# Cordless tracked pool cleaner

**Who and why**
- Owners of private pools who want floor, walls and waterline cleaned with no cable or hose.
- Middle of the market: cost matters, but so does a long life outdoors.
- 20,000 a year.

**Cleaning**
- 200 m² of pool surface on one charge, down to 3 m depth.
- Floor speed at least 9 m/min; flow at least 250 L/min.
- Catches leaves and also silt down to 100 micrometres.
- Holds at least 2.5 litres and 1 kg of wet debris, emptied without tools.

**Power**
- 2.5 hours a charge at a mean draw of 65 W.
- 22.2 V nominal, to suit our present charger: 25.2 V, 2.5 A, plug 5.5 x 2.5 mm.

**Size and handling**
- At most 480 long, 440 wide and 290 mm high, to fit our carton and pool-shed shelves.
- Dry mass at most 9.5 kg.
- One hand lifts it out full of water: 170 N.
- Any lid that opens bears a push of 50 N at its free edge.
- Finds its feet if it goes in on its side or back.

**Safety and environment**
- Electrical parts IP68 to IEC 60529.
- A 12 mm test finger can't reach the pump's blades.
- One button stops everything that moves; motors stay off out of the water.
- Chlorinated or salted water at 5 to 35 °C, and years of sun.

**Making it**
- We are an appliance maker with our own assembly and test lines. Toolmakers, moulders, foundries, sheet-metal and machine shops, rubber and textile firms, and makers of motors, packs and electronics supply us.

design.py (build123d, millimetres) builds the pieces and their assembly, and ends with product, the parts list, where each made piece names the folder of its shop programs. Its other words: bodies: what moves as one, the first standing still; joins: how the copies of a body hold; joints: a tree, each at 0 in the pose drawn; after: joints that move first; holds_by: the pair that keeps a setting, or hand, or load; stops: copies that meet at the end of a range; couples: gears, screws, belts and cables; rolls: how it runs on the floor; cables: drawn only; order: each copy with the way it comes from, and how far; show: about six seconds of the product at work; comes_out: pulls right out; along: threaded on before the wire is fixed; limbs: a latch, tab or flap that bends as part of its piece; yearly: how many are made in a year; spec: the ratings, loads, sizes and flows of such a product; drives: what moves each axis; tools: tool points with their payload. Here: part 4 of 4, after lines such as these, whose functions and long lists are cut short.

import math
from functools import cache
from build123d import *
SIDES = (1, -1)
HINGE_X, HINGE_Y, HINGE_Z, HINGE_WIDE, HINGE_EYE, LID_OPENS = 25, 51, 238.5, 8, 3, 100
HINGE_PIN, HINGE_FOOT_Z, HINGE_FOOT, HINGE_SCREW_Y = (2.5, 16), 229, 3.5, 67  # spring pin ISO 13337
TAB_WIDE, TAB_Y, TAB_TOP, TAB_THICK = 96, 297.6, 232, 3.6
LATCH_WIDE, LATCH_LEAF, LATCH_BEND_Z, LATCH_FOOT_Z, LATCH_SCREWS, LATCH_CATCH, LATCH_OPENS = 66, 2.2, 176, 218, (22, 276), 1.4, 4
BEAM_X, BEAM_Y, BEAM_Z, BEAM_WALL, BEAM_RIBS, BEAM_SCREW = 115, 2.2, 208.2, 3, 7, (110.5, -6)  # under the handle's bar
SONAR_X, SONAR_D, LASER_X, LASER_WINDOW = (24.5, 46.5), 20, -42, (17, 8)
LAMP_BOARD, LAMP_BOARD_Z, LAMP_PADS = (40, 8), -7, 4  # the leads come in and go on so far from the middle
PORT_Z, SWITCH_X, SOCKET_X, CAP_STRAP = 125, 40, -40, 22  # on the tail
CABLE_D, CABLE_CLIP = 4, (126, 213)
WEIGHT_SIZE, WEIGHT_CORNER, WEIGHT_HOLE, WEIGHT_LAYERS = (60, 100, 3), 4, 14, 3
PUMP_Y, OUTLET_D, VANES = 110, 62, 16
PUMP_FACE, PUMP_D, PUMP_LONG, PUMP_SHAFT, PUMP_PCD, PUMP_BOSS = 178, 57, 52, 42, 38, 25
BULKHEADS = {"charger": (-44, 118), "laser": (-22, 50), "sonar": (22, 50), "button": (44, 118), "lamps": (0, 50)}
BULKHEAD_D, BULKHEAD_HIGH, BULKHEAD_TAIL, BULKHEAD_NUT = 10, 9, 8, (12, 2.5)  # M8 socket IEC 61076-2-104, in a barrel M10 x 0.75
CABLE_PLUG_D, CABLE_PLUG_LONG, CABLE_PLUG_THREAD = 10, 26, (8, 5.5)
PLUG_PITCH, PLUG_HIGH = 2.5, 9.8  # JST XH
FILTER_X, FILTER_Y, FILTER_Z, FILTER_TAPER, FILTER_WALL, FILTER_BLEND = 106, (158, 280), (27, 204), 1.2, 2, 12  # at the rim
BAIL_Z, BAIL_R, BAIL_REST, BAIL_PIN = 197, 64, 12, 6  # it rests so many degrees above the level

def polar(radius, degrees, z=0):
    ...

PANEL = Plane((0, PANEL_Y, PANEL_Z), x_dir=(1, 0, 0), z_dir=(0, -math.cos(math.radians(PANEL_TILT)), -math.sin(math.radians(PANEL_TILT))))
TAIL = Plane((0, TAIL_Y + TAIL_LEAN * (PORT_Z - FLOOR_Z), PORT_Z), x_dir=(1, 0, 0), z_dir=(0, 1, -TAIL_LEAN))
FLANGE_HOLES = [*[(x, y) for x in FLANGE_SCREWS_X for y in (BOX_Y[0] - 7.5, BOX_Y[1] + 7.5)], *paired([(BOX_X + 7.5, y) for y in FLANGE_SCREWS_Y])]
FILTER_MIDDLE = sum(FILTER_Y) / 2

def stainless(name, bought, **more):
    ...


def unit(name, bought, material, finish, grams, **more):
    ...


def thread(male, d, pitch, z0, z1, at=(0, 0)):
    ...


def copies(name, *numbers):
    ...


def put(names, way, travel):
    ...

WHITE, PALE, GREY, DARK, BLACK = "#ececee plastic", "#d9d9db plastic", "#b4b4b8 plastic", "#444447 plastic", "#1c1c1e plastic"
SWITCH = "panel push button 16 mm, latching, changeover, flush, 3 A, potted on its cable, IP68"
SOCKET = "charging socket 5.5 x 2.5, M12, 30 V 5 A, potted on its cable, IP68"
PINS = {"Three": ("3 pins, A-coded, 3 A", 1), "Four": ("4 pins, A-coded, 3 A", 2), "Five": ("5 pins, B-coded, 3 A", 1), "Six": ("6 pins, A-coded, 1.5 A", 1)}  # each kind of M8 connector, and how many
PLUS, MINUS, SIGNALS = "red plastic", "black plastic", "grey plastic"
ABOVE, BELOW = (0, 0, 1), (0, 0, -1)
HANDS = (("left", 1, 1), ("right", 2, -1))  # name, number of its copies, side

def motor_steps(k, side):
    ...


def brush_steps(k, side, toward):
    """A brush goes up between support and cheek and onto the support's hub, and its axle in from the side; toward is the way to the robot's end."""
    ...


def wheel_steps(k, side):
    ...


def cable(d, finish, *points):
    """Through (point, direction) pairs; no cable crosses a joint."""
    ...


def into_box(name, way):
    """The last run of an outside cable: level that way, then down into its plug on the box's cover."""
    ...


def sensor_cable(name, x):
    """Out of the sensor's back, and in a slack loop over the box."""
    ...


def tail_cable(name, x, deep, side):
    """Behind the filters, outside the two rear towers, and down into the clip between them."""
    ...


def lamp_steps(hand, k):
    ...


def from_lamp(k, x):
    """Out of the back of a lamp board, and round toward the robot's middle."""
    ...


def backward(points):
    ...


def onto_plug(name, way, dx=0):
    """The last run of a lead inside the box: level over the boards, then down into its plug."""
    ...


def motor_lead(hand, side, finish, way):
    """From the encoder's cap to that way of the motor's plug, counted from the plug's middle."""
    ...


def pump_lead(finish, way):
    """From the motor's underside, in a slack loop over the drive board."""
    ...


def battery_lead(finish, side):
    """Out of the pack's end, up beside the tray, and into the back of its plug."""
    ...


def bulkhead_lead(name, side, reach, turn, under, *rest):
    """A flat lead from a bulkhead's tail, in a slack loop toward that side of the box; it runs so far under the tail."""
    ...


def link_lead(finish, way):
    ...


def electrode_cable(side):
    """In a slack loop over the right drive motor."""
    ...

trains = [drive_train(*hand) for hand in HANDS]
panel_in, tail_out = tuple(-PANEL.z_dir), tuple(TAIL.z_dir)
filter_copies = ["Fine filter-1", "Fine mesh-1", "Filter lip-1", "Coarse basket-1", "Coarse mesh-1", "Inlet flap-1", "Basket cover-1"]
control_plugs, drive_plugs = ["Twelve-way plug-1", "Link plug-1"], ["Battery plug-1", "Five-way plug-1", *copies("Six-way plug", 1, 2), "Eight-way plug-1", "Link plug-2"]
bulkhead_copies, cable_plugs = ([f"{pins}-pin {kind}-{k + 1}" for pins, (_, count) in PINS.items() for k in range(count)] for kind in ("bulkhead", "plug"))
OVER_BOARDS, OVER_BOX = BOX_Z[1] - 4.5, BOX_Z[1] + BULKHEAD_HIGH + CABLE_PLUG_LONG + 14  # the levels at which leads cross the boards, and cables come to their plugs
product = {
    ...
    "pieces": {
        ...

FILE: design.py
        **unit("Power switch button", SWITCH, "stainless steel 316", "stainless steel", 2.3),
        **unit("Power switch nut", SWITCH, "stainless steel 316", "stainless steel", 2.4, threads=[thread(False, 16, 1, 0, 3)]),
        **unit("Charging socket", SOCKET, "PA6 and plated brass", BLACK, 6, threads=[thread(True, 12, 1, 0, -11)]),
        **unit("Charging socket nut", SOCKET, "stainless steel 316", "stainless steel", 1.4, threads=[thread(False, 12, 1, 0, 3)]),
        **{f"{pins}-pin bulkhead": {"bought": f"M8 panel socket, {kind}, rear mounting M10 x 0.75, potted leads, IP68", "material": "stainless steel 316", "finish": "stainless steel", "grams": 7,
                                    "threads": [thread(True, BULKHEAD_D, 0.75, 0, BULKHEAD_HIGH), thread(False, CABLE_PLUG_THREAD[0], 1, BULKHEAD_HIGH, BULKHEAD_HIGH - 6)]} for pins, (kind, _) in PINS.items()},
        **{f"{pins}-pin plug": {"bought": f"M8 cable plug, {kind}, moulded on, stainless ring, IP68 when mated", "material": "TPU and stainless steel", "finish": "black plastic", "grams": 5,
                                "threads": [thread(True, CABLE_PLUG_THREAD[0], 1, 0, -CABLE_PLUG_THREAD[1])]} for pins, (kind, _) in PINS.items()},
        "Bulkhead seal": {"bought": "ORING 10x1.5", "material": "rubber EPDM", "finish": "black rubber"},
        **stainless("Bulkhead nut", "panel nut M10 x 0.75, 12 across flats", grams=0.9, threads=[thread(False, BULKHEAD_D, 0.75, 0, BULKHEAD_NUT[1])]),
        **unit("Pinion bush", "flanged plain bush 14 x 16 x 12, flange 22, plastic", "acetal (POM)", "dark grey plastic", 1.1),
        **unit("Axle bush", "flanged plain bush 8 x 10 x 10, flange 15, plastic", "acetal (POM)", "dark grey plastic", 0.6),
        **{name: {"bought": f"JST XH connector, {ways} ways, 3 A a way, header and plug", "material": "PA6", "finish": "white plastic", "grams": 0.25 * ways}
           for name, ways in (("Five-way plug", 5), ("Six-way plug", 6), ("Eight-way plug", 8), ("Twelve-way plug", 12), ("Link plug", 15))},
        **unit("Battery plug", "XT30 connector, 2 poles, 15 A, angled header and plug", "PA6", "yellow plastic", 2.5),
        **stainless("Hinge pin", "slotted spring pin ISO 13337 2.5 x 16, light duty", grams=0.25, flexible=True), **stainless("Water electrode", "ISO2338 3x30"), **stainless("E-clip", "DIN6799 7"),
        **stainless("Axle washer", "ISO7089 M4"), **stainless("Float washer", "large washer ISO 7093 M4", grams=0.8),
        **stainless("Axle screw", "pan head screw ISO 7045 M4x8 with thread-locking patch", grams=1.6, threads=[thread(True, 4, 0.7, 0, -8)]),
        **stainless("Shaft screw", "pan head screw ISO 7045 M3x10 with thread-locking patch", grams=0.8, threads=[thread(True, 3, 0.5, 0, -10)]),
        **stainless("Drive motor screw", "pan head sealing screw M3x20, O-ring under the head, nylon patch", grams=1.3, threads=[thread(True, 3, 0.5, 0, -20)]),
        **stainless("Pump motor screw", "pan head sealing screw M4x10, O-ring under the head, nylon patch", grams=1.7, threads=[thread(True, 4, 0.7, 0, -10)]),
        **{f"{name} screw": {"bought": f"TAPPING {size}", "material": "stainless steel 316", "finish": "stainless steel"} for size, names in (
            ("2.9x9.5", ("Board", "Guide", "Grille", "Knuckle", "Panel", "Beam")), ("3.5x13", ("Flange", "Tray", "Latch", "Liner", "Stay", "Support")),
            ("4.2x13", ("Box", "Shell", "Float", "Retainer"))) for name in names}},
    "bodies": {"hull": [], **trains[0][0], **trains[1][0], "impeller": ["Impeller-1", "Pump motor shaft-1", "Shaft screw-3"],
               "lid": ["Lid-1", "Latch-1", *copies("Latch screw", 1, 2), *copies("Lid stay", 1, 2), *copies("Stay screw", 1, 2, 3, 4)], "filters": filter_copies, "bail": ["Bail-1"], "button": ["Power switch button-1"]},
    "joins": [
        *[[f"{name}-{k}", other, how] for k in (1, 2) for name, other, how in (
            ("Pinion bush", "Chassis-1", "press"), ("Light bar", "Chassis-1", "glue"), ("Lamp board", f"Light bar-{k}", "glue"), ("Drain flap", "Chassis-1", "snap"),
            ("Hinge pin", f"Hinge knuckle-{k}", "press"), ("Water electrode", "Box cover-1", "glue"), ("Side cover", f"Retainer-{k}", "snap"), ("Side cover", f"Retainer-{k + 2}", "snap"))],
        *[[f"{hand.title()} lamp potting-1", f"Light bar-{k}", "glue"] for hand, k, _ in HANDS],
        *[[f"Axle bush-{k}", "Chassis-1", "press"] for k in range(1, 5)],
        *[[f"Brush core-{k}", f"Brush skin-{(k + 1) // 2}", "press"] for k in range(1, 9)],
        *[[f"Shaft seal-{k}", "Motor box-1" if k % 3 else "Box cover-1", "press"] for k in range(1, 7)],
        *[[name, "Control board-1", "solder"] for name in control_plugs], *[[name, "Drive board-1", "solder"] for name in drive_plugs],
        ["Socket cap-1", "Chassis-1", "snap"], ["Battery pad-1", "Battery-1", "glue"], ["Fine mesh-1", "Fine filter-1", "overmould"], ["Filter lip-1", "Fine filter-1", "overmould"], ["Coarse mesh-1", "Coarse basket-1", "overmould"],
        ["Inlet flap-1", "Coarse basket-1", "snap"], ["Basket cover-1", "Coarse basket-1", "rests"], ["Coarse basket-1", "Fine filter-1", "rests"], ["Bail-1", "Fine filter-1", "snap"]],
    "joints": [
        *trains[0][1], *trains[1][1],
        {"name": "impeller", "type": "hinge", "on": "hull", "moves": "impeller", "at": [0, PUMP_Y, PUMP_FACE], "axis": [0, 0, -1]},
        {"name": "lid", "type": "hinge", "on": "hull", "moves": "lid", "at": [0, HINGE_Y, HINGE_Z], "axis": [1, 0, 0], "range": [0, LID_OPENS], "after": {"latch": LATCH_OPENS}},
        # A hand lifts the filters out; at work the shut lid holds them down.
        {"name": "filters", "type": "slide", "on": "hull", "moves": "filters", "at": [0, FILTER_MIDDLE, FILTER_Z[0]], "axis": [0, 0, 1], "range": [0, 210], "comes_out": True, "holds_by": "hand", "after": {"lid": LID_OPENS}},
        {"name": "bail", "type": "hinge", "on": "filters", "moves": "bail", "at": [0, FILTER_MIDDLE, BAIL_Z], "axis": [-1, 0, 0], "range": [0, 90 - BAIL_REST], "holds_by": "hand", "after": {"lid": LID_OPENS}},
        {"name": "button", "type": "slide", "on": "hull", "moves": "button", "at": list(TAIL.from_local_coords((SWITCH_X, 0, 2))), "axis": list(-TAIL.z_dir), "range": [0, 2.5]}],
    "limbs": [{"name": "latch", "of": "Latch-1", "box": [[-TAB_WIDE, TAB_Y - 10, LATCH_BEND_Z], [TAB_WIDE, TAB_Y + 10, TAB_TOP + 1]], "at": [0, TAB_Y - 1.3, LATCH_BEND_Z], "axis": [1, 0, 0], "range": [0, LATCH_OPENS]}],
    "stops": [{"joint": "lid", "at": 0, "between": ["Lid-1", "Shell-1"]}, {"joint": "lid", "at": LID_OPENS, "between": ["Lid stay-1", "Shell-1"]},
              {"joint": "filters", "at": 0, "between": ["Fine filter-1", "Chassis-1"]}, *[{"joint": "bail", "at": at, "between": ["Bail-1", "Fine filter-1"]} for at in (0, 90 - BAIL_REST)]],
    "couples": trains[0][2] + trains[1][2],
    "rolls": {"along": [0, -1, 0], "wheels": [[f"{hand} rear wheel", f"Brush skin-{k + 2}"] for hand, k, _ in HANDS], "driven_by": "left rear wheel"},
    # On the 18 V at which the run ends, 75 rpm through 12 : 36 gives 25 rpm and 2.7 N m at each front wheel, and 10.4 m/min; the controller holds 9.6. The bridges' current limit sets the peak.
    # At 22.2 V and 2775 rpm the impeller moves about 300 L/min with 0.145 N m, and its seals take 0.05 more; its jet presses with 10 N.
    # Flooded, the robot weighs 4.5 N in water, and its centre of buoyancy lies 13 mm over its centre of mass: it rolls upright from its side, and its jet tips it off its back.
    "drives": [*[{"joint": f"{hand} pinion", "by": [f"Drive motor-{k}", f"Drive motor shaft-{k}"], "rated": 1, "peak": 2, "speed": 450} for hand, k, _ in HANDS],
               {"joint": "impeller", "by": ["Pump motor-1", "Pump motor shaft-1"], "rated": 0.2, "peak": 0.3, "speed": 18000}],
    "tools": [{"on": "Coarse basket-1", "at": [0, FILTER_MIDDLE, 100], "payload_kg": 1}],
    # Rails: the battery gives 22.2 V (25.2 V full), 2.7 A on the floor, 4.5 A on a wall and 8.8 A at most, through a 10 A fuse and the main MOSFET on the drive board;
    # the control board makes 5 V 0.5 A from it for the sensors, and 3.3 V 0.3 A for the controller, the radio and the inertial unit.
    # Drive motors, 0.93 A and 1.7 A at the limit: one DRV8871 bridge each; two leads, and a four-way ribbon for the Hall encoder's supply and signals.
    # Pump motor, 3.4 A and 5.1 A at its peak: its own driver; a three-way flat lead for each pole, and a third for the speed input and the tachometer.
    # Battery: a lead for each pole, and the only XT30 plug. Charger, 25.2 V 2.5 A: socket, two-core cable, three-pin bulkhead, blocking diode, the pack's protection board.
    # Push button: three-core cable and five-pin bulkhead to the main MOSFET's gate; it cuts all three motors, and there is no other stop.
    # The controller holds that gate through the button, and lets it go once the robot has parked: then nothing drains the pack.
    # Sonar and laser, 5 V: a four-core cable and a four-pin bulkhead each to the controller's serial ports. Water electrodes: two wires, pulsed, to an analogue input; out of the water the motors stay off.
    # Light bars, 22.2 V 40 mA: a low-side MOSFET, six-pin bulkhead, a two-core cable to the left bar and on to the right one. Two leads and two ribbons, 15 ways in all, link the boards.
    # Outside cables unplug on the shut box; the leads under its cover have slack, so that it lifts 80 mm to reach their three plugs.
    "cables": [
        sensor_cable("laser", LASER_X), sensor_cable("sonar", sum(SONAR_X) / 2), tail_cable("button", SWITCH_X, 26, 1), tail_cable("charger", SOCKET_X, 20, -1),
        cable(CABLE_D, "black rubber", *from_lamp(0, LAMP_PADS), ((-16, -26, 153), (-1, 0, 0.05)), ((-34, -9, 157), (0, 1, 0.1)), ((-16, 8, 161), (1, 0.55, 0.15)), *into_box("lamps", (0, 1, 0))),
        cable(CABLE_D, "black rubber", *from_lamp(0, -LAMP_PADS), ((0, -36, 141), (-1, 0, 0)), *backward(from_lamp(1, LAMP_PADS))),
        *[bulkhead_lead(name, side, 64, turn, under, *onto_plug("cover", tuple(polar(1, angle)), way * PLUG_PITCH))
          for name, side, turn, under, angle, way in (("laser", -1, 18, 6, -35, -2), ("sonar", 1, 16, 6, 200, 4), ("lamps", 1, 23, 9, 240, 1))],
        bulkhead_lead("charger", -1, 84, -15, 6, *onto_plug("tail", tuple(polar(1, 70)), 1.5 * PLUG_PITCH)),
        bulkhead_lead("button", 1, 70, -15, 4.5, ((-36, 103, OVER_BOARDS - 5), (-1, 0, 0)), *onto_plug("tail", tuple(polar(1, 100)), -PLUG_PITCH)),
        *[motor_lead(hand, side, *lead) for hand, _, side in HANDS for lead in ((PLUS, -2.5), (MINUS, -1.5), (SIGNALS, 1))], *[electrode_cable(side) for side in SIDES],
        pump_lead(PLUS, -2.5), pump_lead(MINUS, 0.5), pump_lead(SIGNALS, 3), battery_lead(MINUS, 1), battery_lead(PLUS, -1),
        link_lead(SIGNALS, -5.5), link_lead(PLUS, -3), link_lead(MINUS, -2), link_lead(SIGNALS, 3)],
    "order": [
        {"put": ["Chassis-1"]},
        *[put([f"Pinion bush-{k}", *copies("Axle bush", k, k + 2)], (side, 0, 0), 20) for _, k, side in HANDS],
        put(copies("Drain flap", 1, 2), BELOW, 15),
        put("Sensor panel-1", tuple(PANEL.z_dir), 30), put(["Sonar-1", "Laser range finder-1"], panel_in, 25), put("Sensor clamp-1", panel_in, 25), put(copies("Panel screw", 1, 2), panel_in, 20),
        *[step for hand, k, _ in HANDS for step in lamp_steps(hand, k)],
        put(["Power switch-1", "Power switch button-1"], tail_out, 35), put("Charging socket-1", tail_out, 30), put(["Power switch nut-1", "Charging socket nut-1"], tuple(-TAIL.z_dir), 30), put("Socket cap-1", tail_out, 15),
        *[{"group": f"{name} socket", "steps": [{"put": [socket]}, put(f"Bulkhead seal-{k}", ABOVE, 12)]} for k, (name, socket) in enumerate(zip(BULKHEADS, bulkhead_copies), 1)],
        {"group": "cover", "steps": [
            {"put": ["Box cover-1"]}, put(["Pump motor-1", "Pump motor shaft-1"], BELOW, 105), put(copies("Pump motor screw", 1, 2, 3, 4), ABOVE, 35), put("Shaft seal-3", ABOVE, 45), put("Shaft seal-6", ABOVE, 40),
            *[put(f"@{name} socket", BELOW, 20) for name in BULKHEADS], put(copies("Bulkhead nut", *range(1, 6)), ABOVE, 15), put(copies("Water electrode", 1, 2), ABOVE, 35)]},
        {"group": "control", "steps": [{"put": ["Control board-1"]}, put(control_plugs, ABOVE, 15)]},
        {"group": "drive", "steps": [{"put": ["Drive board-1"]}, put(drive_plugs, ABOVE, 15)]},
        {"group": "box", "steps": [
            {"put": ["Motor box-1"]}, *motor_steps(1, 1), *motor_steps(2, -1), put("Battery-1", ABOVE, 100), put("Battery pad-1", ABOVE, 45), put("Board tray-1", ABOVE, 90), put(copies("Tray screw", 1, 2, 3, 4), ABOVE, 95),
            put("@control", ABOVE, 35), put("@drive", ABOVE, 35), put(copies("Board screw", *range(1, 9)), ABOVE, 35), put("Box gasket-1", ABOVE, 15),
            # The shut box is tested for leaks on its own, in a vacuum chamber.
            put("@cover", ABOVE, 80), put(copies("Flange screw", *range(1, len(FLANGE_HOLES) + 1)), ABOVE, 80), put("Flow guide-1", ABOVE, 50), put(copies("Guide screw", 1, 2, 3), ABOVE, 55),
            put("Impeller-1", ABOVE, 45), put("Shaft screw-3", ABOVE, 35), put("Outlet grille-1", ABOVE, 20), put(copies("Grille screw", 1, 2), ABOVE, 30)]},
        *[put(copies("Trim weight", 2 * k + 1, 2 * k + 2), ABOVE, 190) for k in range(WEIGHT_LAYERS)], put("@box", ABOVE, 190), put(copies("Box screw", 1, 2, 3, 4), BELOW, 20),
        put(cable_plugs, ABOVE, 15), put("Float-1", ABOVE, 135), put(copies("Float washer", 1, 2), ABOVE, 70), put(copies("Float screw", 1, 2), ABOVE, 80),
        put(copies("Brush support", 1, 2), BELOW, 75), put(copies("Support screw", 1, 2, 3, 4), BELOW, 15),
        *[step for _, k, side in HANDS for step in (*brush_steps(k, side, -1), *brush_steps(k + 2, side, 1), *wheel_steps(k, side))],
        {"group": "top", "steps": [
            {"put": ["Shell-1"]}, put("Handle beam-1", BELOW, 120), put(copies("Beam screw", 1, 2), BELOW, 100), put("Handle liner-1", BELOW, 120),
            put(copies("Liner screw", 1, 2, 3, 4), BELOW, 100), put(copies("Hinge knuckle", 1, 2), ABOVE, 20), put(copies("Knuckle screw", 1, 2), ABOVE, 25),
            put("Lid-1", ABOVE, 50), *[put(f"Hinge pin-{k}", (-side, 0, 0), HINGE_PIN[1] + 1) for _, k, side in HANDS], put("Latch-1", BELOW, 120), put(copies("Latch screw", 1, 2), BELOW, 110),
            put(copies("Lid stay", 1, 2), BELOW, 120), put(copies("Stay screw", 1, 2, 3, 4), BELOW, 110)]},
        # Each frame is moulded round its mesh in the tool, not slid over it
        {"group": "fine filter", "steps": [{"put": ["Fine mesh-1"]}, put("Fine filter-1", BELOW, 180), put("Filter lip-1", BELOW, 20), put("Bail-1", ABOVE, 20)]},
        {"group": "basket", "steps": [{"put": ["Coarse mesh-1"]}, put("Coarse basket-1", BELOW, 180), put("Inlet flap-1", ABOVE, 150), put("Basket cover-1", ABOVE, 20)]},
        put("@fine filter", ABOVE, 240), put("@basket", ABOVE, 240),
        # The shell goes on last, and comes off for service with its six screws alone.
        put("@top", ABOVE, 150), put(copies("Shell screw", *range(1, 7)), BELOW, 197)],
    "show": [{"move": {"button": 2.5}, "seconds": 0.2}, {"light": True, "seconds": 0.2}, {"move": {"left pinion": -1080, "right pinion": -1080, "impeller": 2880}, "seconds": 2.6, "steady": True},
             {"move": {"latch": LATCH_OPENS}, "seconds": 0.3}, {"move": {"lid": LID_OPENS}, "seconds": 1}, {"move": {"bail": 90 - BAIL_REST}, "seconds": 0.5}, {"move": {"filters": 190}, "seconds": 1.1}],
    # On the floor the pump runs at 80% with 41 W, the tracks take 16 W and the rest 3 W; on the walls, an eighth of a cycle, all take 100 W. The mean of 65 W uses 163 of the pack's 233 Wh.
    # The hull floods, and IP68 is the rating of the box and the potted parts
    "spec": {"size": [394, 435, 257], "grams": 7800, "volts": 22.2, "watts": 65, "ip": 68, "run_hours": 2.5,
             "loads": [{"on": "Handle beam-1", "newtons": 170, "way": [0, -0.75, 0.66], "at": [0, -9, BEAM_Z]}, {"joint": "lid", "newtons": 50}]},
}
